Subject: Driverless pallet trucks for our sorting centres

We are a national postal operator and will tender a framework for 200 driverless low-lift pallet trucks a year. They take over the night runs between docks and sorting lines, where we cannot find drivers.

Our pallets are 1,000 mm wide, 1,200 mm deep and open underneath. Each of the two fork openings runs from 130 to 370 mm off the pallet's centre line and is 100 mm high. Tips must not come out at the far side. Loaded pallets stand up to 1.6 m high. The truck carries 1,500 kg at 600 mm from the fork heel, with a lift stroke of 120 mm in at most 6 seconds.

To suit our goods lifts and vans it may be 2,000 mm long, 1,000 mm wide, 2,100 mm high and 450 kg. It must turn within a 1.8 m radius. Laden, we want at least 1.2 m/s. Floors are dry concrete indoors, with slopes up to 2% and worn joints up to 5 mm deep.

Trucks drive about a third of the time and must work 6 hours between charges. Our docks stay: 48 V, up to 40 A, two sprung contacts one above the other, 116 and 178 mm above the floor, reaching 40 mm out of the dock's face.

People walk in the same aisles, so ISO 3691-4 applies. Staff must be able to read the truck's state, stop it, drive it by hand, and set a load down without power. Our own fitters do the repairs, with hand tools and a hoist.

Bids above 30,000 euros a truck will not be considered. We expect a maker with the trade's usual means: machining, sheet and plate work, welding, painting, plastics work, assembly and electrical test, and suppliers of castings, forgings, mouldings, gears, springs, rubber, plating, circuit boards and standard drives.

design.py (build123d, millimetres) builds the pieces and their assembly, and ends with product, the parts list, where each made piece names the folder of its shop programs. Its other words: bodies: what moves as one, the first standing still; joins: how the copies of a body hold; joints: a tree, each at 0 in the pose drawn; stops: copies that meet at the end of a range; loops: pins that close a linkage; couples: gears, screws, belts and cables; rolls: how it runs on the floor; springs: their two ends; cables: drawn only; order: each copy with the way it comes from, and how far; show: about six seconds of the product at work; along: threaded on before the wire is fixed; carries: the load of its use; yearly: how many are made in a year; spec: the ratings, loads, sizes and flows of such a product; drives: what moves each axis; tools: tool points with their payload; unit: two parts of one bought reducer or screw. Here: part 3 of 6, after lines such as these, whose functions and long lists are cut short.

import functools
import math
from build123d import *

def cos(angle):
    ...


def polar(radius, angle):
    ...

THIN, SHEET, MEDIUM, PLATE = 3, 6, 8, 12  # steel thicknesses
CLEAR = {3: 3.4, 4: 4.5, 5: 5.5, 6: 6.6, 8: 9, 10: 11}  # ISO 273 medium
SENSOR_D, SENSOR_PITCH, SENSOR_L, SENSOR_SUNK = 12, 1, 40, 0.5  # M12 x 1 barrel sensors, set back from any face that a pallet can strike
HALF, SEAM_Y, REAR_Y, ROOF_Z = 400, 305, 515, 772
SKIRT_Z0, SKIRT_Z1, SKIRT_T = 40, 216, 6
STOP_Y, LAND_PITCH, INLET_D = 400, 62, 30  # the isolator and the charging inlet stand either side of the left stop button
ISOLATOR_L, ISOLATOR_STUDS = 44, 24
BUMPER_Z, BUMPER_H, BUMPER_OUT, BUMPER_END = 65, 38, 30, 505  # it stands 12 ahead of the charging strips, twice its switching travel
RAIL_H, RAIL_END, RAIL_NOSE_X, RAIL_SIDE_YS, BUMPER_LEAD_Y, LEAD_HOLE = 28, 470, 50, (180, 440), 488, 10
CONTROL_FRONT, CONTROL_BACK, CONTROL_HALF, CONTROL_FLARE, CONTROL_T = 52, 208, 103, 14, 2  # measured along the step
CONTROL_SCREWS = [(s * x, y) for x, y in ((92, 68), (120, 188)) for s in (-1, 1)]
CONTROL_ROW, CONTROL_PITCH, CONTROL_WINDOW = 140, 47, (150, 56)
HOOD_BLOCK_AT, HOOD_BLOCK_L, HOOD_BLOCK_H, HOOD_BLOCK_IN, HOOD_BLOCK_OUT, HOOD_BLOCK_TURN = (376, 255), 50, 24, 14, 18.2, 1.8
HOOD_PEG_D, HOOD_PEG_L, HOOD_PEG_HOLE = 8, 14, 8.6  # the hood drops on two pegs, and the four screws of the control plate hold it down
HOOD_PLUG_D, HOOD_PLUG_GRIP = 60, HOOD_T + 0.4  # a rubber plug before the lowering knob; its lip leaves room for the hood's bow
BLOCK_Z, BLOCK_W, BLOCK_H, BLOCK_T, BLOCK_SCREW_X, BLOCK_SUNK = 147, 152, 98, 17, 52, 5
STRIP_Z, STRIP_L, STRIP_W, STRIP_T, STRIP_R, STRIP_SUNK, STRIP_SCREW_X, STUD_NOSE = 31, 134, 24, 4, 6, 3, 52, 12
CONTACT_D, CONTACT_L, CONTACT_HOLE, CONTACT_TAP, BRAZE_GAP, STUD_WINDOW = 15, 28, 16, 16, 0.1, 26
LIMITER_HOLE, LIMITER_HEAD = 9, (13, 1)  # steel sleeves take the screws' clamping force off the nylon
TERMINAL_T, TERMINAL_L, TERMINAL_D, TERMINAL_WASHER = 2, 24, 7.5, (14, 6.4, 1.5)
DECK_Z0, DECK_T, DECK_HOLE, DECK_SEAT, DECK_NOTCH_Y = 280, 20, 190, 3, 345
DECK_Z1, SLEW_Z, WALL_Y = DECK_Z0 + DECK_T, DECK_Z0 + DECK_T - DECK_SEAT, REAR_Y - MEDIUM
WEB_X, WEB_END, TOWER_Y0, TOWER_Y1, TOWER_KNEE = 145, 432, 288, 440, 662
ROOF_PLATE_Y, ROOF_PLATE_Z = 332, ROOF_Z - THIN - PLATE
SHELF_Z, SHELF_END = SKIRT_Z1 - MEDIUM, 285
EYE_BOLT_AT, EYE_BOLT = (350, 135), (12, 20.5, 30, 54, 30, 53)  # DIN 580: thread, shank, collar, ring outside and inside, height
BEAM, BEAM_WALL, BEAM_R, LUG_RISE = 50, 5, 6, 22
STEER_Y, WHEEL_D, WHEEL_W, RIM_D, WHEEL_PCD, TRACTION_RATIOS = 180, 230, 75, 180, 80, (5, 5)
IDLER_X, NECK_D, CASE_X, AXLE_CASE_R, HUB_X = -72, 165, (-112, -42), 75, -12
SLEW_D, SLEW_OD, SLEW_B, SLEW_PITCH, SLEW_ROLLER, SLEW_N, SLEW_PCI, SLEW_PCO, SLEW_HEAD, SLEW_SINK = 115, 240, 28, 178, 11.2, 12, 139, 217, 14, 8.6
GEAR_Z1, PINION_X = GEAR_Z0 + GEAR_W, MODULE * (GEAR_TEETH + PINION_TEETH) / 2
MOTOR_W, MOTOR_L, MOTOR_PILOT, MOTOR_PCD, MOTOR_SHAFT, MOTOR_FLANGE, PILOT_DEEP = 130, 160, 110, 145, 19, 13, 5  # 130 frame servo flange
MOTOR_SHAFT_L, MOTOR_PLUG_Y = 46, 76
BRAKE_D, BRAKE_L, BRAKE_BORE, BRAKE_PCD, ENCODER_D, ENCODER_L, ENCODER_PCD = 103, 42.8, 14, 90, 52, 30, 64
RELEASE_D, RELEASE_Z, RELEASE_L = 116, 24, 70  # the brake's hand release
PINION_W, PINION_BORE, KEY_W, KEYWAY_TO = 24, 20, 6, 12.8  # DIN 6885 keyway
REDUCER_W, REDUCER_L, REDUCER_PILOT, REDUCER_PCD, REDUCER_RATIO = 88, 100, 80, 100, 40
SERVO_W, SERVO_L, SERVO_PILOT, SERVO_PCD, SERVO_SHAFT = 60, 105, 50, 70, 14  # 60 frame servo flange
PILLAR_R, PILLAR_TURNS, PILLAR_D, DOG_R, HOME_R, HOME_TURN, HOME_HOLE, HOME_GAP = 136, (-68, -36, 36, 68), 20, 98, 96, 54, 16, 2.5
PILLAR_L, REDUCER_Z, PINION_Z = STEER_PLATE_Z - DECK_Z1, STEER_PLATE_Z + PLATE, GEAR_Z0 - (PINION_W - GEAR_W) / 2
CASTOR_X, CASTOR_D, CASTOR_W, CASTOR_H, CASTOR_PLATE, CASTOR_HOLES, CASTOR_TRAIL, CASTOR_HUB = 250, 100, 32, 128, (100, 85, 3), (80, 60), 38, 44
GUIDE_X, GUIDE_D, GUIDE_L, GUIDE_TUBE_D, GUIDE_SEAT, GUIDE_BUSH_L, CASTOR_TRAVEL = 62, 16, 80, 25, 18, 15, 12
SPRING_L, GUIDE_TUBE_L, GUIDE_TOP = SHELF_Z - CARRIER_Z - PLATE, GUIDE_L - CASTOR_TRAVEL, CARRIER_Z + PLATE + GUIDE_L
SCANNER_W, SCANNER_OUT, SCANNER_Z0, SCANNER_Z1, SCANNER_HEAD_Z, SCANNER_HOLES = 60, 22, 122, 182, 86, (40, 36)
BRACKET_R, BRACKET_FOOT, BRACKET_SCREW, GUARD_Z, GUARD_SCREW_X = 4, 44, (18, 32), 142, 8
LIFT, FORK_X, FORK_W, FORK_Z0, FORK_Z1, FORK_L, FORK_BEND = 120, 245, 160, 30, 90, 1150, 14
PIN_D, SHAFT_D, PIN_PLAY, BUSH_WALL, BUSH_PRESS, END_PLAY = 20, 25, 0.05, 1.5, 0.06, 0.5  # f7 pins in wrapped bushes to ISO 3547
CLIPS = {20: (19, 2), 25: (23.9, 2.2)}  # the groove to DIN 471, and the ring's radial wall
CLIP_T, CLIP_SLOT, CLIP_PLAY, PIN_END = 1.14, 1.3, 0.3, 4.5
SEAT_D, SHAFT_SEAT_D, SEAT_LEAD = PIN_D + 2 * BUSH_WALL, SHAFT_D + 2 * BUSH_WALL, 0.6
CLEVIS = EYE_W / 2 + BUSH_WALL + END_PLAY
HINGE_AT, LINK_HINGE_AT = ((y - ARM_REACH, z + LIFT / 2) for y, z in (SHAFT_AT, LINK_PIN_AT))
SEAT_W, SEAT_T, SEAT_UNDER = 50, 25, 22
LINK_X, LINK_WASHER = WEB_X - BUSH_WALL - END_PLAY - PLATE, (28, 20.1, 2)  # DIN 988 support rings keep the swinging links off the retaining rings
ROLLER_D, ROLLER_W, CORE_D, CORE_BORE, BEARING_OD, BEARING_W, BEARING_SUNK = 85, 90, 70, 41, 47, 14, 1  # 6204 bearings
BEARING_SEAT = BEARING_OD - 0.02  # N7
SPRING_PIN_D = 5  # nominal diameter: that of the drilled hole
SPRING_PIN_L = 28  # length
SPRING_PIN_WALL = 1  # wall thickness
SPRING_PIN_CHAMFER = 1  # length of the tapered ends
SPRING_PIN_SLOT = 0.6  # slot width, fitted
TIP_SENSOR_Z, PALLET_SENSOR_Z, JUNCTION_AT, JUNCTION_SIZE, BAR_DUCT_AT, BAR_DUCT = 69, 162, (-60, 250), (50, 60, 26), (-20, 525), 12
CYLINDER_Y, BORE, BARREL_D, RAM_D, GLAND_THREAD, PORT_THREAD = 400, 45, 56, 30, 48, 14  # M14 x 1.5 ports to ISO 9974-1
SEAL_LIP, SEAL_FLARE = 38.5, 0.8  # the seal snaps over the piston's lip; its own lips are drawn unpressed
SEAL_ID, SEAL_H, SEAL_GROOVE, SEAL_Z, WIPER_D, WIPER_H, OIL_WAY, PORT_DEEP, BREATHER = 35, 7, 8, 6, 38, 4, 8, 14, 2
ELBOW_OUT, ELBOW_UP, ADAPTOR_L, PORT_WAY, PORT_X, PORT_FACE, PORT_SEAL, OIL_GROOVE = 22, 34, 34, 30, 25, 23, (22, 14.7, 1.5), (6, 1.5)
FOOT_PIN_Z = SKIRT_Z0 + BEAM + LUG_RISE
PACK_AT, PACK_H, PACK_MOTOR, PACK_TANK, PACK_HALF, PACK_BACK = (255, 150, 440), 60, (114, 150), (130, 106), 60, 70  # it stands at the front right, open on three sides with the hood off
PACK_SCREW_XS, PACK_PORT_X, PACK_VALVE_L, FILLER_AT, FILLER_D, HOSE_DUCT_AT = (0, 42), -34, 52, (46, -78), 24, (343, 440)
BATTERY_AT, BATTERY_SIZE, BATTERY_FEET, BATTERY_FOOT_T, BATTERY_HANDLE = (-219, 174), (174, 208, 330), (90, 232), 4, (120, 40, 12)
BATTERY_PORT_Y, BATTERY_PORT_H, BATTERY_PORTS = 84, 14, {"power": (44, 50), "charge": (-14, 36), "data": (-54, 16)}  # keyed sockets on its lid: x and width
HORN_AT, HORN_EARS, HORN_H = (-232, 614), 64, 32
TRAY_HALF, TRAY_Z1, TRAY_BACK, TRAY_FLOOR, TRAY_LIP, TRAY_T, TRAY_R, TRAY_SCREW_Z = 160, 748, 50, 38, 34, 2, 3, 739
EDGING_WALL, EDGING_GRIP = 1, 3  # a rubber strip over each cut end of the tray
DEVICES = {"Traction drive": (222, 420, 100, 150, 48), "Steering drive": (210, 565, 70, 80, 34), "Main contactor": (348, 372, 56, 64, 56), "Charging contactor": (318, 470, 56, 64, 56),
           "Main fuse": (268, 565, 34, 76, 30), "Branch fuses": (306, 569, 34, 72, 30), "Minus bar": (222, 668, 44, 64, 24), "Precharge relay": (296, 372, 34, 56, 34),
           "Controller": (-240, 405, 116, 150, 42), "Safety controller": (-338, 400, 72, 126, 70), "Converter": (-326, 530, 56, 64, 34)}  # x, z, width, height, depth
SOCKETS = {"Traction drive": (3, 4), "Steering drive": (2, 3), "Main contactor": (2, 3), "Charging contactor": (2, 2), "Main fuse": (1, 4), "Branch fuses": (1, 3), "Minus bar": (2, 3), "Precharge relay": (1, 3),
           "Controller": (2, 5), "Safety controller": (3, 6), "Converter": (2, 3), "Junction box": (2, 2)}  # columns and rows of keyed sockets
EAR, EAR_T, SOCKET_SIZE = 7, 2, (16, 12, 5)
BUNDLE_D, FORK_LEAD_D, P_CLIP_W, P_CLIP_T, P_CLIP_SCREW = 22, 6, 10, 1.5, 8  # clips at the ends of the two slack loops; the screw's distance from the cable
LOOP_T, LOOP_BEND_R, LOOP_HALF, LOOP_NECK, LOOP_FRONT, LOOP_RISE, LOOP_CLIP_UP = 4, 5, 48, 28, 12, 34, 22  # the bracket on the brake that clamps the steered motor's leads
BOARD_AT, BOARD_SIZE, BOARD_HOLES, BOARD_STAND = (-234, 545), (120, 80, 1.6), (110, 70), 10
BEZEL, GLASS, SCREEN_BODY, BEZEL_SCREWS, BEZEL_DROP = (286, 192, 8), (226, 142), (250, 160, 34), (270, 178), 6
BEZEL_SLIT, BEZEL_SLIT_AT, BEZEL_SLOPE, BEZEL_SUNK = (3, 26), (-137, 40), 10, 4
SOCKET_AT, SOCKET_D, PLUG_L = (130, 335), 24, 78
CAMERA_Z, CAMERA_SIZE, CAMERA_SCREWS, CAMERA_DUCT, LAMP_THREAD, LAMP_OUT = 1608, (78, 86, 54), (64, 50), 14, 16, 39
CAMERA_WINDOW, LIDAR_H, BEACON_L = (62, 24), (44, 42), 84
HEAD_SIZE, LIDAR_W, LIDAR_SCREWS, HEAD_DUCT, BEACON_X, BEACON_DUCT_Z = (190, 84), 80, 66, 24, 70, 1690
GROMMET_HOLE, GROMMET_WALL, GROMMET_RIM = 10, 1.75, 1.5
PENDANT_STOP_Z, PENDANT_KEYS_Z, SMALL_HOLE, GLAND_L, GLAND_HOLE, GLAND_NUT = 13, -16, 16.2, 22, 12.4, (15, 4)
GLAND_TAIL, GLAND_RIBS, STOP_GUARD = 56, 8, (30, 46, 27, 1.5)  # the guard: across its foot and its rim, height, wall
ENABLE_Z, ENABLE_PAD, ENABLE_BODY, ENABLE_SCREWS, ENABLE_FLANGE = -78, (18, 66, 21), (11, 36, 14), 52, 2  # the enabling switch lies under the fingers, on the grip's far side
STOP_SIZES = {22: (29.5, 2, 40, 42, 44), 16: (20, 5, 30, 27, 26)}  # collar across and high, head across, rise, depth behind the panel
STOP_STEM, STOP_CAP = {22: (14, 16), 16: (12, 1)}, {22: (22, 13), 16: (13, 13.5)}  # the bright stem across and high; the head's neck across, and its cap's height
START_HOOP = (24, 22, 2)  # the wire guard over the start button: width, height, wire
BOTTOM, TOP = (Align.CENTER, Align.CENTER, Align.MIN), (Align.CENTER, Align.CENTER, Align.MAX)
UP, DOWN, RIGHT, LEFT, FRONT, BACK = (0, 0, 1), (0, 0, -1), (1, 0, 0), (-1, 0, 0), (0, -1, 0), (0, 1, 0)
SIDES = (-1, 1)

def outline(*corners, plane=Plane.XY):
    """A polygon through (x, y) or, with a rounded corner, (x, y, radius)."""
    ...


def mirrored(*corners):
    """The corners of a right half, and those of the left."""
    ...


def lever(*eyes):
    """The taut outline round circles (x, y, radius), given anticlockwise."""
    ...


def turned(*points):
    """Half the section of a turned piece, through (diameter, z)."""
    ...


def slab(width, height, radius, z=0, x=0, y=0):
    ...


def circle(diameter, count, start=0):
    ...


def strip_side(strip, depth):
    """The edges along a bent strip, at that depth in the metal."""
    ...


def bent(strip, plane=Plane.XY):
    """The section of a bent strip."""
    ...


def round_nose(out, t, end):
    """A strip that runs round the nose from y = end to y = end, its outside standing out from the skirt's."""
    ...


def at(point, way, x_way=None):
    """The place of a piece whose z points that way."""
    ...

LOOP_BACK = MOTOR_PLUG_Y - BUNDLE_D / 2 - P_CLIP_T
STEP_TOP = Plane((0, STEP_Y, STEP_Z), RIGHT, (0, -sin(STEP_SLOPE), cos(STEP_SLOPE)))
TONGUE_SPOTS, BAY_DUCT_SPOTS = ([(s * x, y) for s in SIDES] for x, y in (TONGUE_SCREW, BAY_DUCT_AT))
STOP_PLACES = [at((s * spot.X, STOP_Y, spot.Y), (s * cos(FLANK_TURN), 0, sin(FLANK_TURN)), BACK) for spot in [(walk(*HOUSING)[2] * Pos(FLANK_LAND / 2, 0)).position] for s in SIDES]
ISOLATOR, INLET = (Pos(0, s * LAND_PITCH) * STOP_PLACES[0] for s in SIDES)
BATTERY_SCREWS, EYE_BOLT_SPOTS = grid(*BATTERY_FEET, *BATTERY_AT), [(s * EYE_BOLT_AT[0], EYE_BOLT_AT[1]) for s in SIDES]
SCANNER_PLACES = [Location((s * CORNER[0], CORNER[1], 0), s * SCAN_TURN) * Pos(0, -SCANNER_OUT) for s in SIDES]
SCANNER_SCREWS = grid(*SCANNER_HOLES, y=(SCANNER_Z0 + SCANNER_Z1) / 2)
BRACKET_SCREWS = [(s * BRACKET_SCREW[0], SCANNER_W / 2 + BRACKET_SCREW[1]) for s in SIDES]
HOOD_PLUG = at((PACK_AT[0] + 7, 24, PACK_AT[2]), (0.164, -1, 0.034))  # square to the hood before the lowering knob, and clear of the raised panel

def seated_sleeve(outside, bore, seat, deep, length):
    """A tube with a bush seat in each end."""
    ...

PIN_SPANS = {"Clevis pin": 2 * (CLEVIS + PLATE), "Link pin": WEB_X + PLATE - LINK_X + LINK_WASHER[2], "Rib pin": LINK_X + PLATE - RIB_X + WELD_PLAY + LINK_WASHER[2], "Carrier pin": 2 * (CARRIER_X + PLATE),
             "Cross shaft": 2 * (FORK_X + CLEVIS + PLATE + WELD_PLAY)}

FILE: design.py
# Standard parts

HEADS = {"ISO4762": {3: (5.5, 3, 2.5), 4: (7, 4, 3), 5: (8.5, 5, 4), 6: (10, 6, 5), 8: (13, 8, 6), 10: (16, 10, 8)}, "ISO4017": {8: (13, 5.3, 0), 10: (16, 6.4, 0)},
         "ISO7380": {3: (5.7, 1.65, 2), 4: (7.6, 2.2, 2.5), 5: (9.5, 2.75, 3), 6: (10.5, 3.3, 4)}, "ISO10642": {4: (8.96, 2.48, 2.5)}, "TAPPING": {2.9: (5.5, 2.4, 2)}}  # head across, high; key


def hexagon(across, z=0):
    with BuildSketch(Plane.XY.offset(z)) as sketch:
        RegularPolygon(across / 2, 6, major_radius=False)
    return sketch.sketch


def spun(*points):
    """A round solid about z, through (diameter, z)."""
    with BuildPart() as solid:
        revolve(turned(*points), Axis.Z)
    return solid.part


def stack(z, *lengths, gap=0):
    """Cylinders (diameter, length) one on another from z up; with gap, the room for them."""
    with BuildPart() as solid:
        for d, length in lengths:
            with Locations((0, 0, z - gap)):
                Cylinder(d / 2 + gap, length + 2 * gap, align=BOTTOM)
            z += length
    return solid.part


@functools.cache
def make_screw(name):
    standard, size = name.split()
    d, length = (float(n) for n in size.strip("M").split("x"))
    across, high, key = HEADS[standard][d]
    top = 0 if standard == "ISO10642" else high
    with BuildPart() as screw:
        Cylinder(d / 2, length, align=TOP)
        chamfer(screw.edges().sort_by(Axis.Z)[0], d / 10)
        if standard == "ISO4017":
            extrude(hexagon(across), high)
        elif standard == "ISO10642":
            Cone(d / 2, across / 2, high, align=TOP)
        else:
            Cylinder(across / 2, high, align=BOTTOM)
            fillet(screw.edges().sort_by(Axis.Z)[-1], (0.1 if standard == "ISO4762" else 0.8) * high)
        if key:
            extrude(hexagon(key, top), -0.55 * high, mode=Mode.SUBTRACT)
    return screw.part


@functools.cache
def make_nut(d, across, high):
    with BuildPart() as nut:
        extrude(hexagon(across), high)
        Hole(d / 2)
    return nut.part


@functools.cache
def make_ring(outside, bore, length, z=0):
    return spun((bore, z), (outside, z), (outside, z + length), (bore, z + length))


@functools.cache
def make_bush(bore, length):
    seat, flange = bore + 2 * BUSH_WALL, bore + 10
    return spun((bore, BUSH_WALL), (flange, BUSH_WALL), (flange, 0), (seat, 0), (seat, BUSH_WALL - length), (bore, BUSH_WALL - length))


def make_circlip(size):
    """A two-turn spiral retaining ring as it sits in its groove; it has no ears for a pallet to catch."""
    groove, wall = CLIPS[size]
    return make_ring(groove + 2 * wall, groove, CLIP_T)


@functools.cache
def make_guide_screw():
    with BuildPart() as screw:
        add(stack(-18, (12, 18), (GUIDE_D - 0.04, GUIDE_L), (24, 11)))
        extrude(hexagon(8, GUIDE_L + 11), -6, mode=Mode.SUBTRACT)
    return screw.part


@functools.cache
def make_standoff():
    with BuildPart() as standoff:
        extrude(hexagon(5.5), BOARD_STAND)
        Cylinder(3 / 2, 5, align=TOP)
        with Locations((0, 0, BOARD_STAND)):
            Hole(3 / 2, 7)
    return standoff.part


@functools.cache
def make_hood_peg():
    with BuildPart() as peg:
        add(stack(-MEDIUM, (6, MEDIUM), (HOOD_PEG_D, HOOD_PEG_L)))
        chamfer(peg.edges().sort_by(Axis.Z)[-1], 1.5)
        extrude(hexagon(3, HOOD_PEG_L), -3, mode=Mode.SUBTRACT)
    return peg.part


@functools.cache
def make_eye_bolt():
    """The nose is hoisted by the pair, to let the drive wheel out below."""
    d, shank, collar, outside, inside, high = EYE_BOLT
    with BuildPart() as bolt:
        with Locations(at((0, 0, high - outside / 2), BACK)):
            Torus((outside + inside) / 4, (outside - inside) / 4)
        Cylinder(collar, shank, align=TOP, mode=Mode.SUBTRACT)
        revolve(turned((0, -shank), (d - 2, -shank), (d, 1 - shank), (d, 0), (collar, 0), (collar, 4.5), (d / 2, 10), (0, 10)), Axis.Z)
    return bolt.part


def make_spring_pin_pin():
    with BuildPart() as pin:
        with Locations((0, 0, -SPRING_PIN_L / 2)):
            Cylinder(SPRING_PIN_D / 2, SPRING_PIN_L)
            chamfer(pin.edges().filter_by(GeomType.CIRCLE), SPRING_PIN_CHAMFER, 0.5 * SPRING_PIN_WALL)
            Cylinder(SPRING_PIN_D / 2 - SPRING_PIN_WALL, SPRING_PIN_L, mode=Mode.SUBTRACT)
        with Locations((0, -SPRING_PIN_D / 2, -SPRING_PIN_L / 2)):
            Box(SPRING_PIN_SLOT, SPRING_PIN_D, SPRING_PIN_L, mode=Mode.SUBTRACT)
    return pin.part


@functools.cache
def make_block_sleeve():
    (head, high), body, foot = LIMITER_HEAD, LIMITER_HOLE - 0.1, BLOCK_SUNK - BLOCK_T
    return spun((CLEAR[6], foot), (body, foot), (body, 0), (head, 0), (head, high), (CLEAR[6], high))


def make_piston_seal():
    middle = (SEAL_ID + BORE) / 2
    return spun((SEAL_ID, 0), (BORE, 0), (BORE + SEAL_FLARE, SEAL_H), (middle + 2, SEAL_H), (middle, SEAL_H / 2), (middle - 2, SEAL_H), (SEAL_ID - SEAL_FLARE, SEAL_H))


def port_stud():
    """The threaded end, collar and hexagon of a hose fitting; the collar lies on its seal at z = 0."""
    with BuildPart() as end:
        add(stack(2 - PORT_DEEP, (PORT_THREAD, PORT_DEEP - 2), (PORT_SEAL[0], 2)))
        extrude(hexagon(19, 2), 7)
    return end.part


def make_adaptor():
    with BuildPart() as adaptor:
        add(port_stud())
        add(stack(0, (14, 16), (19, ADAPTOR_L - 16)))
        Hole(6 / 2)
    return adaptor.part


def make_elbow():
    with BuildPart() as elbow:
        add(port_stud())
        add(stack(0, (16, ELBOW_OUT + 8)))
        with Locations(at((0, 0, ELBOW_OUT), RIGHT)):
            add(stack(0, (14, 14), (19, ELBOW_UP - 14)))
            add(stack(-3, (6, ELBOW_UP + 3)), mode=Mode.SUBTRACT)
        add(stack(-PORT_DEEP, (6, PORT_DEEP + ELBOW_OUT)), mode=Mode.SUBTRACT)
    return elbow.part


# Drive unit. The gearbox is drawn about the steering axis, from the floor

AXLE = at((0, 0, WHEEL_D / 2), RIGHT, BACK)
RUN = 0.1  # running gap inside bought units


def slew_ring(edge, side):
    split, reach, middle = SLEW_PITCH + side * 2 * RUN, SLEW_ROLLER * cos(45), SLEW_B / 2
    return spun((edge, 0), (split, 0), (split, middle - reach), (split + 2 * reach, middle), (split, middle + reach), (split, SLEW_B), (edge, SLEW_B))


def make_slew_outer():
    with BuildPart() as ring:
        add(slew_ring(SLEW_OD, 1))
        with Locations((0, 0, SLEW_B)), Locations(*circle(SLEW_PCO, SLEW_N)):
            CounterBoreHole(CLEAR[8] / 2, SLEW_HEAD / 2, SLEW_SINK)
    return ring.part


def make_slew_inner():
    with BuildPart() as ring:
        add(slew_ring(SLEW_D, 0))
        with Locations(*circle(SLEW_PCI, SLEW_N)):
            Hole(CLEAR[8] / 2)
    return ring.part


def key(shaft, width, z, length, gap=0):
    """A DIN 6885 key on the +x side of a shaft; with gap, its keyway."""
    with BuildPart() as bar:
        with Locations((0, 0, z)):
            Box(shaft / 2 + 0.42 * width + gap, width, length, align=(Align.MIN, Align.CENTER, Align.MIN))
    return bar.part


def gearbox_input(gap=0):
    return stack(244, (23, 26), (46, 12), (36, 45), gap=gap)


def gearbox_idler(gap=0):
    return Pos(IDLER_X, 0) * stack(150, (26, 30), (22, 66), (119, 20), gap=gap)


def gearbox_output(gap=0):
    return AXLE * stack(CASE_X[0] + 12, (130, 14), (40, 48), (100, HUB_X - CASE_X[0] - 74), (45, 8), gap=gap)


def make_gearbox_housing():
    spur_z, neck_z = WHEEL_D + 8, DECK_Z0 - 4
    with BuildPart() as housing:
        extrude(Plane.YZ.offset(CASE_X[0]) * lever((0, WHEEL_D / 2, AXLE_CASE_R), (0, spur_z - 10, 45)), CASE_X[1] - CASE_X[0], RIGHT)
        extrude(Plane.XY.offset(spur_z) * lever((0, 0, 56), (IDLER_X, 0, 66)), neck_z - spur_z, UP)
        add(stack(neck_z - 6, (NECK_D, SLEW_Z - neck_z + 6), (SLEW_D - 0.04, 6)))
        for room in (gearbox_input, gearbox_idler, gearbox_output):
            add(room(RUN), mode=Mode.SUBTRACT)
        with Locations((0, 0, SLEW_Z)), Locations(*circle(SLEW_PCI, SLEW_N)):
            Hole(8 / 2, 16)
    return housing.part


def make_gearbox_input():
    with BuildPart() as hub:
        add(gearbox_input())
        add(stack(GEAR_Z1 - MOTOR_SHAFT_L - 2, (MOTOR_SHAFT, MOTOR_SHAFT_L)), mode=Mode.SUBTRACT)
        add(key(MOTOR_SHAFT, KEY_W, GEAR_Z1 - MOTOR_SHAFT_L, MOTOR_SHAFT_L, 0.2), mode=Mode.SUBTRACT)
    return hub.part


def make_gearbox_idler():
    with BuildPart() as idler:
        add(gearbox_idler())
    return idler.part


def make_gearbox_output():
    with BuildPart() as output:
        add(gearbox_output())
        with Locations(*[AXLE * Pos(*spot, HUB_X) for spot in circle(WHEEL_PCD, 5)]):
            Hole(10 / 2, 18)
    return output.part


def make_wheel_rim():
    half = WHEEL_W / 2
    with BuildPart() as rim:
        add(spun((45, HUB_X), (RIM_D - 24, HUB_X), (RIM_D - 18, -half), (RIM_D, -half), (RIM_D, half), (RIM_D - 18, half), (RIM_D - 24, 0), (45, 0)))
        with Locations(*circle(WHEEL_PCD, 5)):
            Hole(CLEAR[10] / 2)
    return rim.part


def make_wheel_tyre():
    with BuildPart() as tyre:
        add(make_ring(WHEEL_D, RIM_D, WHEEL_W, -WHEEL_W / 2))
        fillet(tyre.edges().filter_by(GeomType.CIRCLE).group_by(SortBy.RADIUS)[-1], 8)
    return tyre.part


def motor_body(width, length, flange, pilot, pcd, screw):
    """A servo motor's square flange on z = 0, with its pilot below and its eight-sided body above."""
    with BuildPart() as body:
        with BuildSketch():
            Rectangle(width, width)
            Circle(0.635 * width, mode=Mode.INTERSECT)
            with Locations(*circle(pcd, 4, 45)):
                Circle(CLEAR[screw] / 2, mode=Mode.SUBTRACT)
        extrude(amount=flange)
        with BuildSketch():
            RegularPolygon(0.48 * width, 8, major_radius=False, rotation=22.5)
        extrude(amount=length)
        Cylinder(pilot / 2 - 0.02, 3, align=TOP)
    return body.part


def traction_rotor(gap=0):
    return stack(-MOTOR_SHAFT_L, (MOTOR_SHAFT, MOTOR_SHAFT_L + 25), (76, MOTOR_L - 50), (BRAKE_BORE, BRAKE_L + 25), (10, 20), gap=gap)


def make_traction_stator():
    with BuildPart() as stator:
        add(motor_body(MOTOR_W, MOTOR_L, MOTOR_FLANGE, MOTOR_PILOT, MOTOR_PCD, 8))
        extrude(slab(44, 34, 5, MOTOR_L - 38, y=MOTOR_PLUG_Y - 4), 34)  # connector box
        add(traction_rotor(RUN), mode=Mode.SUBTRACT)
        with Locations((0, 0, MOTOR_L)), Locations(*circle(BRAKE_PCD, 3, 30)):
            Hole(5 / 2, 15)
    return stator.part


def make_traction_rotor():
    with BuildPart() as rotor:
        add(traction_rotor())
        add(key(MOTOR_SHAFT, KEY_W, 2 - MOTOR_SHAFT_L, 25))
        add(key(BRAKE_BORE, 5, MOTOR_L + 2, 14))
        add(key(10, 3, MOTOR_L + BRAKE_L + 2, 10))
    return rotor.part


def brake_disc(gap=0):
    return stack(1, (26, 4), (77, 8), (26, 6), gap=gap)


def make_brake_body():
    with BuildPart() as brake:
        add(make_ring(BRAKE_D, 26, BRAKE_L))
        with BuildSketch(Plane.XY.offset(RELEASE_Z)):  # the release lever's yoke
            Circle(RELEASE_D / 2)
            Circle(BRAKE_D / 2 - 1, mode=Mode.SUBTRACT)
            Rectangle(RELEASE_D, RELEASE_D, align=(Align.CENTER, Align.MAX), mode=Mode.INTERSECT)
        extrude(amount=10)
        with Locations((0, 3 - RELEASE_D / 2)):
            add(stack(RELEASE_Z, (5, RELEASE_L - 20), (10, 20)))
        add(brake_disc(RUN), mode=Mode.SUBTRACT)
        with Locations(*circle(BRAKE_PCD, 3, 30)):
            Hole(CLEAR[5] / 2)
        with Locations((0, 0, BRAKE_L)), Locations(*circle(ENCODER_PCD, 2)):
            Hole(3 / 2, 8)
    return brake.part


def make_brake_disc():
    with BuildPart() as disc:
        add(brake_disc())
        Hole(BRAKE_BORE / 2)
        add(key(BRAKE_BORE, 5, 0, BRAKE_L, 0.2), mode=Mode.SUBTRACT)
    return disc.part


def encoder_disc(gap=0):
    return stack(0, (16, 14), (42, 2), (16, 6), gap=gap)


def make_encoder_body():
    with BuildPart() as encoder:
        add(stack(0, (ENCODER_PCD + 8, 2), (ENCODER_D, ENCODER_L - 2)))
        add(encoder_disc(RUN), mode=Mode.SUBTRACT)
        with Locations(*circle(ENCODER_PCD, 2)):
            Hole(CLEAR[3] / 2)
    return encoder.part


def make_encoder_disc():
    with BuildPart() as disc:
        add(encoder_disc())
        Hole(10 / 2)
        add(key(10, 3, 0, ENCODER_L, 0.2), mode=Mode.SUBTRACT)
    return disc.part


def reducer_output(gap=0):
    return stack(PINION_Z + 0.5 - REDUCER_Z, (PINION_BORE, PINION_W - 0.5), (26, REDUCER_Z - PINION_Z - PINION_W + 24), (62, 30), gap=gap)


def reducer_sun(gap=0):
    return stack(40, (18, 18), (38, 8), (30, REDUCER_L - 70), gap=gap)


def make_reducer_housing():
    with BuildPart() as housing:
        add(stack(-3, (REDUCER_PILOT - 0.04, REDUCER_L + 3)))
        extrude(slab(REDUCER_W, REDUCER_W, 6), 10)
        with Locations(*circle(REDUCER_PCD, 4, 45)):
            Hole(CLEAR[6] / 2)
        with Locations((0, 0, REDUCER_L)):
            Hole(SERVO_PILOT / 2, 4)
            with Locations(*circle(SERVO_PCD, 4, 45)):
                Hole(5 / 2, 12)
        for room in (reducer_output, reducer_sun):
            add(room(RUN), mode=Mode.SUBTRACT)
    return housing.part


def make_reducer_output():
    end = PINION_Z + 0.5 - REDUCER_Z
    with BuildPart() as output:
        add(reducer_output())
        add(key(PINION_BORE, KEY_W, end + 2, 20))
        add(stack(end, (6, 19)), mode=Mode.SUBTRACT)
        add(reducer_sun(RUN), mode=Mode.SUBTRACT)
    return output.part


def make_reducer_sun():
    with BuildPart() as sun:
        add(reducer_sun())
        add(stack(REDUCER_L - 32, (SERVO_SHAFT, 32)), mode=Mode.SUBTRACT)
        add(key(SERVO_SHAFT, 5, REDUCER_L - 30, 30, 0.2), mode=Mode.SUBTRACT)
    return sun.part


def steering_rotor(gap=0):
    return stack(-30, (SERVO_SHAFT, 42), (30, 46), (10, 20), gap=gap)


def make_steering_rotor():
    with BuildPart() as rotor:
        add(steering_rotor())
        add(key(SERVO_SHAFT, 5, -28, 20))
    return rotor.part


def make_steering_stator():
    with BuildPart() as stator:
        add(motor_body(SERVO_W, SERVO_L, 8, SERVO_PILOT, SERVO_PCD, 5))
        add(steering_rotor(RUN), mode=Mode.SUBTRACT)
    return stator.part

@functools.cache
def make_castor_plate():
    length, width, t = CASTOR_PLATE
    with BuildPart() as plate:
        extrude(slab(length, width, 8), -t)
        add(stack(-19, (18, 3), (12, 8.5), (58, 7.5)))  # king pin and upper race
        with GridLocations(*CASTOR_HOLES, 2, 2):
            Hole(CLEAR[8] / 2)
    return plate.part


CASTOR_AXLE = at((-CASTOR_TRAIL, 0, CASTOR_D / 2 - CASTOR_H), BACK)


@functools.cache
def make_castor_fork():
    top, axle_z, t = -13, CASTOR_D / 2 - CASTOR_H, 2.5
    with BuildPart() as fork:
        extrude(outline((32, top), (-32, top), (-CASTOR_TRAIL - 15, axle_z - 13, 12), (-CASTOR_TRAIL + 10, axle_z - 13, 12), (32, top - 12), plane=Plane.XZ), CASTOR_HUB / 2 + t, both=True)
        with Locations((0, 0, top - t)):
            Box(2 * CASTOR_D, CASTOR_HUB, CASTOR_H, align=TOP, mode=Mode.SUBTRACT)
        add(stack(top, (64, 5.4)))
        Hole(6.1)
        with Locations(CASTOR_AXLE):
            Cylinder(10 / 2, CASTOR_HUB + 2 * t)
        for s in SIDES:
            extrude(CASTOR_AXLE * hexagon(16, s * (CASTOR_HUB / 2 + t)), s * 6.5)
    return fork.part


@functools.cache
def make_castor_wheel():
    with BuildPart() as wheel:
        with Locations(CASTOR_AXLE):
            Cylinder(CASTOR_D / 2, CASTOR_W)
        fillet(wheel.edges().filter_by(GeomType.CIRCLE), 5)
        with Locations(CASTOR_AXLE):
            Cylinder(11, CASTOR_HUB - 0.4)
            Hole(5.1)
    return wheel.part


@functools.cache
def make_roller_core():
    return seated_sleeve(CORE_D, CORE_BORE, BEARING_SEAT, BEARING_SUNK + BEARING_W, ROLLER_W)


@functools.cache
def make_roller_tread():
    with BuildPart() as tread:
        revolve(turned((CORE_D, 0), (ROLLER_D - 6, 0), (ROLLER_D, 3), (ROLLER_D, ROLLER_W - 3), (ROLLER_D - 6, ROLLER_W), (CORE_D, ROLLER_W)), Axis.Z)
    return tread.part


# Power pack, battery and electrical units


def make_power_pack():
    """About the manifold's middle: tank below, motor and its contactor above; the lowering valve, its flow regulator and the filler face the nose."""
    neck_z = -PACK_H / 2 - FILLER_D
    with BuildPart() as pack:
        extrude(outline(*mirrored((PACK_HALF, -PACK_HALF, 10), (PACK_HALF, PACK_BACK))), PACK_H / 2, both=True)
        add(stack(-PACK_H / 2 - PACK_TANK[1], PACK_TANK))
        add(stack(PACK_H / 2, PACK_MOTOR))
        fillet(pack.edges().group_by(Axis.Z)[0] + pack.edges().group_by(Axis.Z)[-1], 12)
        extrude(slab(50, 46, 5, 80, y=76), 60)
        with Locations(at((0, -PACK_HALF, 0), FRONT)):  # the valve's coil, and the knob that lowers a stranded load
            add(stack(0, (20, 6), (36, PACK_VALVE_L - 16), (14, 10)))
        extrude(Plane.XZ.offset(PACK_HALF) * Pos(PACK_PORT_X - 2, 0) * hexagon(19), 12)  # the regulator's plug
        with Locations(at((0, 0, neck_z), (*FILLER_AT, 0))):
            Cylinder(FILLER_D / 2 - 2, math.hypot(*FILLER_AT), align=BOTTOM)
        with Locations(FILLER_AT):
            add(stack(neck_z - FILLER_D / 2, (FILLER_D, PACK_H + 1.75 * FILLER_D), (FILLER_D + 8, 14)))
        for x, d, deep in [*[(x, 8, 15) for x in PACK_SCREW_XS], (PACK_PORT_X, PORT_THREAD, PORT_DEEP)]:
            with Locations(at((x, PACK_BACK, 0), BACK)):
                Hole(d / 2, deep)
    return pack.part


def make_battery():
    (width, depth, height), (span, rise, bar) = BATTERY_SIZE, BATTERY_HANDLE
    with BuildPart() as battery:
        extrude(slab(width, depth, 6), height)
        extrude(slab(BATTERY_FEET[0] + 24, BATTERY_FEET[1] + 20, 6), BATTERY_FOOT_T)
        with GridLocations(*BATTERY_FEET, 2, 2):
            Hole(CLEAR[8] / 2)
        with BuildSketch(Plane.YZ):  # handle
            with Locations((0, height)):
                RectangleRounded(span, 2 * rise, 2 * bar)
                RectangleRounded(span - 2 * bar, 2 * (rise - bar), bar, mode=Mode.SUBTRACT)
        extrude(amount=bar, both=True)
        for x, wide in BATTERY_PORTS.values():
            extrude(slab(wide, 20, 3, height, x, BATTERY_PORT_Y), BATTERY_PORT_H)
    return battery.part


def socket_spots(name):
    (columns, rows), (width, height, depth) = SOCKETS[name], DEVICES[name][2:] if name in DEVICES else JUNCTION_SIZE
    return [(width * ((i + 0.5) / columns - 0.5), height * (0.5 - (j + 0.5) / rows), depth) for j in range(rows) for i in range(columns)]


def make_device(name):
    """A boxed unit on z = 0, with a screw ear at each end and its sockets on the front."""
    width, height, depth = DEVICES[name][2:] if name in DEVICES else JUNCTION_SIZE
    with BuildPart() as device:
        extrude(slab(width, height, 3), depth)
        extrude(slab(min(width, 24), height + 4 * EAR, 3), EAR_T)
        with GridLocations(0, height + 2 * EAR, 1, 2):
            Hole(CLEAR[4] / 2)
        with Locations(*socket_spots(name)):
            Box(*SOCKET_SIZE, align=BOTTOM)
    return device.part


def make_horn():
    with BuildPart() as horn:
        add(stack(0, (48, HORN_H)))
        extrude(slab(HORN_EARS + 12, 14, 5), EAR_T)
        with GridLocations(HORN_EARS, 0, 2, 1):
            Hole(CLEAR[4] / 2)
    return horn.part


@functools.cache
def make_scanner_body():
    with BuildPart() as scanner:
        extrude(slab(SCANNER_W, SCANNER_W, 6, SCANNER_Z0), SCANNER_Z1 - SCANNER_Z0)
        with Locations(*[at((x, SCANNER_W / 2, z), BACK) for x, z in SCANNER_SCREWS]):
            Hole(4 / 2, 8)
        with Locations(*[at((s * GUARD_SCREW_X, -SCANNER_W / 2, GUARD_Z), FRONT) for s in SIDES]):
            Hole(3 / 2, 8)
    return scanner.part


@functools.cache
def make_scanner_window():
    return spun((0, SCANNER_HEAD_Z), (42, SCANNER_HEAD_Z), (52, SCANNER_Z0), (0, SCANNER_Z0))


# Bought pieces on the outside


def make_bumper():
    path = Wire(strip_side(round_nose(0, SKIRT_T, BUMPER_END), 0))
    half, rail = BUMPER_H / 2, RAIL_H / 2 + 0.5
    side = [(THIN + 3.5, 6), (THIN, 6), (THIN, rail), (0, rail), (0, half), (BUMPER_OUT, half, half - 3)]
    with BuildPart() as bumper:
        sweep(outline(*side[::-1], *[(c[0], -c[1], *c[2:]) for c in side], plane=Plane((-HALF, BUMPER_END, 0), LEFT, BACK)), path)
    return bumper.part


@functools.cache
def make_stop_collar(size):
    collar, high, _, _, _ = STOP_SIZES[size]
    with BuildPart() as body:
        add(stack(-12, (size, 12), (collar, high)))
        fillet(body.edges().group_by(Axis.Z)[-1], 1.2)
        add(stack(high, STOP_STEM[size]))
    return body.part


@functools.cache
def make_stop_head(size):
    (_, high, head, rise, _), (neck, cap) = STOP_SIZES[size], STOP_CAP[size]
    foot = high + STOP_STEM[size][1]
    with BuildPart() as button:
        revolve(outline((0, foot), (neck / 2, foot, 1.5), (neck / 2, rise - cap, 3), (head / 2, rise - cap, 1.5), (head / 2, rise, cap / 2), (0, rise), plane=Plane.XZ), Axis.Z)
    return button.part


@functools.cache
def make_contact_block(size):
    """The fixing ring and the contacts behind a panel whose back is z = 0."""
    collar, _, _, _, deep = STOP_SIZES[size]
    with BuildPart() as block:
        Cylinder(collar / 2, 12, align=TOP)
        extrude(slab(0.9 * size, 1.3 * collar, 2, -12), 12 - deep)
        Hole(size / 2, 11)
    return block.part


@functools.cache
def make_key_switch():
    with BuildPart() as switch:
        add(stack(-12, (22, 12), (30, 9), (20, 7)))
        extrude(Plane.XZ * slab(20, 18, 6, y=24), 1.2, both=True)
    return switch.part


def make_isolator_knob():
    with BuildPart() as knob:
        add(stack(-12, (22, 12), (44, 5), (32, 8)))
        extrude(slab(12, 44, 4, 5), 22)
    return knob.part


def make_isolator():
    """The fixing ring, the contacts and two studs, behind a panel whose back is z = 0."""
    with BuildPart() as isolator:
        add(stack(-ISOLATOR_L, (46, ISOLATOR_L - 12), (30, 12)))
        with Locations((0, 0, -ISOLATOR_L)), GridLocations(ISOLATOR_STUDS, 0, 2, 1):
            Cylinder(5, 8, align=TOP)
        Hole(22 / 2, 11)
    return isolator.part


def make_inlet():
    return stack(-24, (INLET_D, 24), (INLET_D + 8, 3), (INLET_D + 4, 18))


def make_hood_plug():
    """It snaps into the hood, and is pulled out by its round grip."""
    d, lip = HOOD_PLUG_D, -HOOD_PLUG_GRIP
    return spun((0, 0), (d - 8, 0), (d - 8, lip - 2), (d, lip - 2), (d + 3, lip), (d, lip), (d, 0), (d + 6, 0), (d + 2, 2), (16, 2), (16, 6), (24, 8), (24, 12), (0, 12))


def make_push_button():
    width, high, wire = START_HOOP
    with BuildPart() as button:
        add(stack(-12, (22, 12), (30, 9), (20, 3)))
        hoop = strip_side(([high - 8, (4, -90), width - 8, (4, -90), high - 8], 0, (-width / 2, 4), 90), 0)
        sweep(Face(Wire.make_circle(wire / 2, Plane((-width / 2, 0, 4)))), Plane.XZ * Wire(hoop))
    return button.part


def make_screen():
    with BuildPart() as screen:
        extrude(slab(*BEZEL[:2], 6), BEZEL[2])
        chamfer(screen.edges().group_by(Axis.Z)[-1], 3)
        loft([slab(GLASS[0] + grow, GLASS[1] + grow, 2, BEZEL[2] - deep) for grow, deep in ((2 * BEZEL_SLOPE, 0), (1, BEZEL_SUNK))], ruled=True, mode=Mode.SUBTRACT)
        extrude(slab(*BEZEL_SLIT, 1, BEZEL[2], *BEZEL_SLIT_AT), -2, mode=Mode.SUBTRACT)
        extrude(slab(*SCREEN_BODY[:2], 2), -SCREEN_BODY[2])
        with GridLocations(*BEZEL_SCREWS, 2, 2):
            Cylinder(4 / 2, 6.5, align=BOTTOM, mode=Mode.SUBTRACT)
    return screen.part


def make_screen_glass():
    with BuildPart() as glass:
        extrude(slab(*GLASS, 1, BEZEL[2] - BEZEL_SUNK), 1)
    return glass.part


@functools.cache
def make_grommet(hole, wall):
    bore, rim = hole - 2 * GROMMET_WALL, hole + 2 * GROMMET_RIM
    return spun((bore, -GROMMET_RIM), (rim, -GROMMET_RIM), (rim, 0), (hole, 0), (hole, wall), (rim, wall), (rim, wall + GROMMET_RIM), (bore, wall + GROMMET_RIM))


@functools.cache
def make_tray_edging():
    """Keeps the leads off the tray's cut end, which lies in its groove at z = 0."""
    def section(wall):
        corner = TRAY_R - wall, -90
        return bent(([TRAY_LIP, corner, TRAY_FLOOR, corner, TRAY_LIP], TRAY_T + 2 * wall, (TRAY_FLOOR / 2 + TRAY_R - wall, TRAY_LIP), -90))

    with BuildPart() as edging:
        extrude(Pos(0, 0, EDGING_WALL) * section(EDGING_WALL), EDGING_WALL + EDGING_GRIP, dir=DOWN)
        extrude(section(0), EDGING_GRIP, dir=DOWN, mode=Mode.SUBTRACT)
    return edging.part


@functools.cache
def make_p_clip(d):
    """Its legs lie on z = 0, and the cable runs along y."""
    screw = d / 2 + P_CLIP_SCREW
    with BuildPart() as clip:
        with BuildSketch(Plane.XZ):
            Rectangle(screw + P_CLIP_W / 2, 2 * P_CLIP_T, align=Align.MIN)
            with Locations((0, d / 2 + P_CLIP_T)):
                Circle(d / 2 + P_CLIP_T)
                Circle(d / 2, mode=Mode.SUBTRACT)
        extrude(amount=P_CLIP_W / 2, both=True)
        with Locations((screw, 0)):
            Hole(CLEAR[5] / 2)
    return clip.part


@functools.cache
def make_terminal():
    with BuildPart() as terminal:
        with BuildSketch():
            Circle(6)
            Rectangle(TERMINAL_L / 2 + 3, TERMINAL_D, align=(Align.MIN, Align.CENTER))
        extrude(amount=TERMINAL_T)
        Hole(6.4 / 2)
        with Locations(at((TERMINAL_L, 0, TERMINAL_D / 2 - 0.2), RIGHT)):
            Cylinder(TERMINAL_D / 2 + 0.2, TERMINAL_L / 2, align=TOP)
    return terminal.part


def make_socket():
    return stack(-12, (SOCKET_D, 12), (SOCKET_D + 6, 3), (SOCKET_D - 2, 13))


def make_plug():
    with BuildPart() as plug:
        add(stack(5, (SOCKET_D + 5, 18), (SOCKET_D, 22), (SOCKET_D - 6, PLUG_L - 57), (SOCKET_D - 3, 12)))
        with Locations((0, 0, 9)), PolarLocations(SOCKET_D / 2 + 3.5, 10):  # grip flutes
            Cylinder(2, 10, align=BOTTOM, mode=Mode.SUBTRACT)
        add(stack(5, (SOCKET_D - 2, 11)), mode=Mode.SUBTRACT)
    return plug.part


def make_cable_gland():
    with BuildPart() as gland:
        add(stack(-8, (12, 13.5), (16.7, GLAND_L - 5.5)))
        fillet(gland.edges().group_by(Axis.Z)[-1], 3)
        extrude(hexagon(15), 3.5)
        add(stack(GLAND_L, (7, GLAND_TAIL)))
        for k in range(GLAND_RIBS):  # the bend guard's turns
            add(stack(GLAND_L + GLAND_TAIL * (k + 0.4) / GLAND_RIBS, (14 - 0.6 * k, 0.6 * GLAND_TAIL / GLAND_RIBS)))
        Hole(2.5)
    return gland.part


def make_stop_guard():
    foot, rim, high, wall = STOP_GUARD
    with BuildPart() as guard:
        revolve(turned((SMALL_HOLE, 0), (foot, 0), (rim, high / 2), (rim, high), (rim - 2 * wall, high), (rim - 2 * wall, high / 2), (foot - wall, wall), (SMALL_HOLE, wall)), Axis.Z)
        extrude(outline((-rim, wall), (-foot / 3, wall), (0, high), (0, rim), (-rim, rim), plane=Plane.YZ), rim, both=True, mode=Mode.SUBTRACT)
    return guard.part


def make_keypad():
    with BuildPart() as keypad:
        extrude(slab(34, 22, 2), 0.8)
        with GridLocations(11, 10, 3, 2):
            Cylinder(3.5, 1.6, align=BOTTOM)
    return keypad.part


def make_enabling_switch():
    with BuildPart() as switch:
        extrude(slab(*ENABLE_BODY[:2], 1), -ENABLE_BODY[2])
        extrude(slab(ENABLE_PAD[0] - 2, ENABLE_PAD[1] - 2, 5), ENABLE_FLANGE)
        with GridLocations(0, ENABLE_SCREWS, 1, 2):
            Hole(CLEAR[3] / 2)
    return switch.part


def make_enabling_button():
    with BuildPart() as button:
        extrude(slab(ENABLE_BODY[0] + 2, ENABLE_BODY[1] + 4, 5, ENABLE_FLANGE), 7)
        fillet(button.edges().group_by(Axis.Z)[-1], 3)
    return button.part


def make_camera():
    width, height, depth = CAMERA_SIZE
    with BuildPart() as camera:
        extrude(slab(width, height, 5), depth)
        chamfer(camera.edges().group_by(Axis.Z)[-1], 2)
        extrude(slab(*CAMERA_WINDOW, 4, depth, y=14), -2, mode=Mode.SUBTRACT)
        with GridLocations(*CAMERA_SCREWS, 2, 2):
            Cylinder(4 / 2, 9, align=BOTTOM, mode=Mode.SUBTRACT)
        with Locations(at((0, -height / 2, LAMP_OUT), FRONT)):
            Hole(LAMP_THREAD / 2, 12)
    return camera.part


def make_camera_window():
    with BuildPart() as window:
        extrude(slab(*CAMERA_WINDOW, 4, CAMERA_SIZE[2], y=14), -2)
    return window.part


def lamp(thread, stud, base, lens, length):
    with BuildPart() as body:
        add(stack(-stud, (thread, stud), base, (lens, length)))
        fillet(body.edges().group_by(Axis.Z)[-1], 0.4 * lens)
    return body.part


def make_camera_lamp():
    return lamp(LAMP_THREAD, 12, (26, 6), 38, 26)


def make_beacon():
    return lamp(8, MEDIUM, (50, 24), 46, BEACON_L - 24)


def make_aerial():
    return lamp(8, MEDIUM, (24, 24), 12, BEACON_L - 24)


def make_lidar():
    with BuildPart() as lidar:
        extrude(slab(LIDAR_W, LIDAR_W, 6), LIDAR_H[0])
        with GridLocations(LIDAR_SCREWS, LIDAR_SCREWS, 2, 2):
            Cylinder(5 / 2, 11, align=BOTTOM, mode=Mode.SUBTRACT)
    return lidar.part


def make_lidar_window():
    return spun((0, LIDAR_H[0]), (LIDAR_W - 4, LIDAR_H[0]), (LIDAR_W - 14, sum(LIDAR_H)), (0, sum(LIDAR_H)))


@functools.cache
def make_sensor(d=SENSOR_D, length=SENSOR_L):
    return stack(-length, (d, length))


# Where each copy stands, the body that it moves with, and how it is joined

PLACES, BODIES, JOINS, CLIPS_OF = {}, {}, [], {}
HANDS = {-1: "left", 1: "right"}
HERE = Location()


def mount(body, pieces):
    """Adds the copies of each piece to a body, and gives back their names."""
    added = {}
    for name, places in pieces.items():
        for place in places if isinstance(places, list) else [places]:
            PLACES.setdefault(name, []).append(place)
            added.setdefault(name, []).append(f"{name}-{len(PLACES[name])}")
        BODIES.setdefault(body, []).extend(added[name])
    return added


def join(kind, added, *pairs):
    """Joins the copies of each pair of pieces: one to one, or an equal share of one to each copy of the other."""
    for a, b in pairs:
        first, second = (added.get(name) or of(name) for name in (a, b))
        count = max(len(first), len(second))
        JOINS.extend([first[k * len(first) // count], second[k * len(second) // count], kind] for k in range(count))


def of(name, body=None):
    return [copy for copy in (f"{name}-{k + 1}" for k in range(len(PLACES[name]))) if body is None or copy in BODIES[body]]


def on(place, spots, z=0):
    return [place * Pos(*spot, z) for spot in spots]


def upright(x, spot=(0, 0), turn=0):
    """The place of a piece that is drawn in y and z, and grows from x to the right."""
    return Location(Plane.YZ.offset(x)) * Location((*spot, 0), turn)


def both(middle, inside, width, spot=(0, 0), turn=0):
    """Two such pieces, each that far from the middle."""
    return [upright(middle - inside - width, spot, turn), upright(middle + inside, spot, turn)]


def ends(middle, half, spot):
    """Two places on a pin's axis that look outward."""
    return [at((middle + s * half, *spot), (s, 0, 0), UP) for s in SIDES]


def pinned(body, name, x, spot):
    """A pin with a retaining ring in each groove."""  # it floats between its rings, and is listed with one of the bodies that it joins
    clip = "Shaft circlip" if name == "Cross shaft" else "Pin circlip"
    added = mount(body, {name: upright(x, spot), clip: ends(x, PIN_SPANS[name] / 2 + CLIP_PLAY + (CLIP_SLOT - CLIP_T) / 2, spot)})
    CLIPS_OF[added[name][0]] = added[clip]


def clipped(name, place, d):
    """A cable clip and its screw."""
    return {name: place, "Clip screw": place * Pos(d / 2 + P_CLIP_SCREW, 0, 2 * P_CLIP_T)}


def raised(spot):
    return spot[0], spot[1] + LIFT


def step_from(spot, radius, angle):
    return tuple(a + b for a, b in zip(spot, polar(radius, angle)))


FLIP = Rot(180, 0, 0)
STEER, RAISED = Pos(0, STEER_Y), Pos(0, 0, LIFT)
TOWER_X = WEB_X + PLATE
GUIDE_SPOTS = [(s * CASTOR_X + k * GUIDE_X, STEER_Y) for s in SIDES for k in SIDES]

# The chassis is one weldment, MAG fillets of 4 to 8 mm, made in three stages:
#   the lower frame of deck, webs, foot beam, hinge seats, shelves and guide tubes; its seats are milled from straight above
#   towers, roof plate and rear wall; the three pivot axes are line-bored from the open sides
#   the shell of skirt, band and housing, with short stitches
new = mount("chassis", {
    "Deck": Pos(0, 0, DECK_Z0), "Web": both(0, WEB_X, PLATE), "Left tower": upright(-TOWER_X), "Right tower": upright(WEB_X), "Roof plate": Pos(0, 0, ROOF_PLATE_Z),
    "Rear wall": Location(Plane.XZ.offset(-REAR_Y)), "Skirt": HERE, "Skirt band": HERE, "Housing": HERE,
    "Shelf": [Pos(0, 0, SKIRT_Z1) * Rot(0, 180, 0), Pos(0, 0, SHELF_Z)], "Hinge seat": both(0, FORK_X - SEAT_T / 2, SEAT_T, HINGE_AT),
    "Foot beam": upright(-WEB_X, (CYLINDER_Y, SKIRT_Z0 + BEAM / 2), 180), "Cylinder lug": both(0, CLEVIS, PLATE, (CYLINDER_Y, FOOT_PIN_Z)),
    "Short bush": [place for s in SIDES for place in ends(s * FORK_X, SEAT_T / 2, HINGE_AT)], "Hinge shims": ends(-FORK_X, SEAT_T / 2 + BUSH_WALL, HINGE_AT),  # the right hinge floats
    "Control bracket": HERE, "Tongue screw": [at((*spot, ROOF_PLATE_Z - SHEET), DOWN) for spot in TONGUE_SPOTS], "Eye bolt": on(HERE, EYE_BOLT_SPOTS, DECK_Z1),
    "Guide tube": on(HERE, GUIDE_SPOTS, GUIDE_TOP - GUIDE_TUBE_L), "Castor spring": on(HERE, GUIDE_SPOTS, SHELF_Z - SPRING_L),
    "Guide bush": [at((*spot, GUIDE_TOP - GUIDE_TUBE_L + SEAT_LEAD), DOWN) for spot in GUIDE_SPOTS]  # the outer post guides; the inner, in one bush, only keeps the castor from turning
    + [at((*spot, GUIDE_TOP - SEAT_LEAD), UP) for spot in GUIDE_SPOTS if abs(spot[0]) > CASTOR_X]})
join("weld", new, ("Web", "Deck"), ("Left tower", "Deck"), ("Right tower", "Deck"), ("Roof plate", "Left tower"), ("Roof plate", "Right tower"),
     ("Hinge seat", "Deck"), ("Foot beam", "Web"), ("Cylinder lug", "Foot beam"), ("Rear wall", "Deck"), ("Rear wall", "Roof plate"), ("Shelf", "Web"), ("Skirt", "Shelf"), ("Skirt", "Web"),
     ("Skirt", "Rear wall"), ("Skirt band", "Skirt"), ("Skirt band", "Rear wall"), ("Housing", "Skirt"), ("Housing", "Rear wall"), ("Housing", "Deck"),
     ("Guide tube", "Shelf"))
join("press", new, ("Short bush", "Hinge seat"))
JOINS += [[bush, new["Guide tube"][k], "press"] for bush, k in zip(new["Guide bush"], (0, 1, 2, 3, 0, 3))]
pinned("chassis", "Clevis pin", 0, (CYLINDER_Y, FOOT_PIN_Z))
for s in SIDES:
    pinned("chassis", "Clevis pin", s * FORK_X, HINGE_AT)
    pinned("chassis", "Link pin", s * (TOWER_X - PIN_SPANS["Link pin"] / 2), LINK_HINGE_AT)
    mount("chassis", {"Link washer": at((s * LINK_X, *LINK_HINGE_AT), (-s, 0, 0))})

# Hood, controls, bumper, charging block and scanners
CONTROL_PLACES = on(Location(STEP_TOP), [(k * CONTROL_PITCH, CONTROL_ROW) for k in (-1, 0, 1)], CONTROL_T)
BLOCK = at((0, 0, BLOCK_Z), FRONT, RIGHT)
BLOCK_SEATS = on(BLOCK, [(s * BLOCK_SCREW_X, 0) for s in SIDES], BLOCK_T - BLOCK_SUNK)
STRIP_PLACES = on(BLOCK, [(0, s * STRIP_Z) for s in SIDES], BLOCK_T - STRIP_SUNK)
STUD_ENDS = [place * Pos(0, 0, -CONTACT_L) * FLIP for place in STRIP_PLACES]
HOOD_SPOTS = [(s * HOOD_BLOCK_AT[0], HOOD_BLOCK_AT[1]) for s in SIDES]
new = mount("chassis", {
    "Hood": HERE, "Hood block": [Pos(*HOOD_SPOTS[0], SKIRT_Z1 + HOOD_BLOCK_H) * Rot(0, 180, 0), Pos(*HOOD_SPOTS[1], SKIRT_Z1)],
    "Hood peg": on(HERE, HOOD_SPOTS, SKIRT_Z1), "Hood plug": HOOD_PLUG,
    "Control plate": Location(STEP_TOP), "Control screw": on(Location(STEP_TOP), CONTROL_SCREWS, CONTROL_T), "Start button": CONTROL_PLACES[0], "Key switch": CONTROL_PLACES[1:],
    "Start contacts": CONTROL_PLACES[0] * Pos(0, 0, -CONTROL_T), "Key contacts": [place * Pos(0, 0, -CONTROL_T) for place in CONTROL_PLACES[1:]],
    "Stop button": STOP_PLACES, "Stop button head": STOP_PLACES, "Stop contacts": [place * Pos(0, 0, -THIN) for place in STOP_PLACES],
    "Bumper rail": Pos(0, 0, BUMPER_Z), "Bumper": Pos(0, 0, BUMPER_Z),
    "Rail screw": [at(point, way) for s in SIDES for point, way in [((s * RAIL_NOSE_X, -THIN, BUMPER_Z), FRONT), *[((s * (HALF + THIN), y, BUMPER_Z), (s, 0, 0)) for y in RAIL_SIDE_YS]]],
    "Charging block": BLOCK, "Block sleeve": BLOCK_SEATS, "Block screw": [seat * Pos(0, 0, LIMITER_HEAD[1]) for seat in BLOCK_SEATS], "Contact strip": STRIP_PLACES,
    "Strip screw": [place * Pos(s * STRIP_SCREW_X, 0, STRIP_T) for place in STRIP_PLACES for s in SIDES], "Contact stud": STRIP_PLACES,
    "Ring terminal": STUD_ENDS, "Terminal washer": [place * Pos(0, 0, TERMINAL_T) for place in STUD_ENDS], "Terminal screw": [place * Pos(0, 0, TERMINAL_T + TERMINAL_WASHER[2]) for place in STUD_ENDS],
    "Isolator knob": ISOLATOR, "Isolator": ISOLATOR * Pos(0, 0, -THIN), "Charging inlet": INLET, "Inlet nut": INLET * Pos(0, 0, -THIN) * FLIP,
    "Safety scanner": SCANNER_PLACES, "Scanner window": SCANNER_PLACES, "Scanner bracket": [place * Pos(0, SCANNER_W / 2) for place in SCANNER_PLACES],
    "Scanner screw": [place * at((x, SCANNER_W / 2 + THIN, z), BACK) for place in SCANNER_PLACES for x, z in SCANNER_SCREWS],
    "Bracket screw": [place * at((*spot, SHELF_Z - THIN), DOWN) for place in SCANNER_PLACES for spot in BRACKET_SCREWS],
    "Scanner guard": [place * at((0, -SCANNER_W / 2 - (THIN if s < 0 else 0), GUARD_Z), (0, -s, 0), (s, 0, 0)) for s, place in zip(SIDES, SCANNER_PLACES)],
    "Guard screw": [place * at((s * GUARD_SCREW_X, -SCANNER_W / 2 - THIN, GUARD_Z), FRONT) for place in SCANNER_PLACES for s in SIDES]})
join("glue", new, ("Hood block", "Hood"), ("Bumper", "Bumper rail"))
join("solder", new, ("Contact stud", "Contact strip"))
join("snap", new, ("Hood plug", "Hood"))

# Steering and traction
REDUCER, MOTOR = STEER * Pos(PINION_X, 0, REDUCER_Z), STEER * Pos(0, 0, GEAR_Z1)
SERVO, BRAKE = REDUCER * Pos(0, 0, REDUCER_L), MOTOR * Pos(0, 0, MOTOR_L)
ENCODER, WHEEL = BRAKE * Pos(0, 0, BRAKE_L), STEER * AXLE
MOTOR_CLIP = ENCODER * at((0, LOOP_BACK, LOOP_CLIP_UP), BACK, LEFT)
HOME = STEER * at((*polar(HOME_R, HOME_TURN), GEAR_Z1 + HOME_GAP), DOWN)
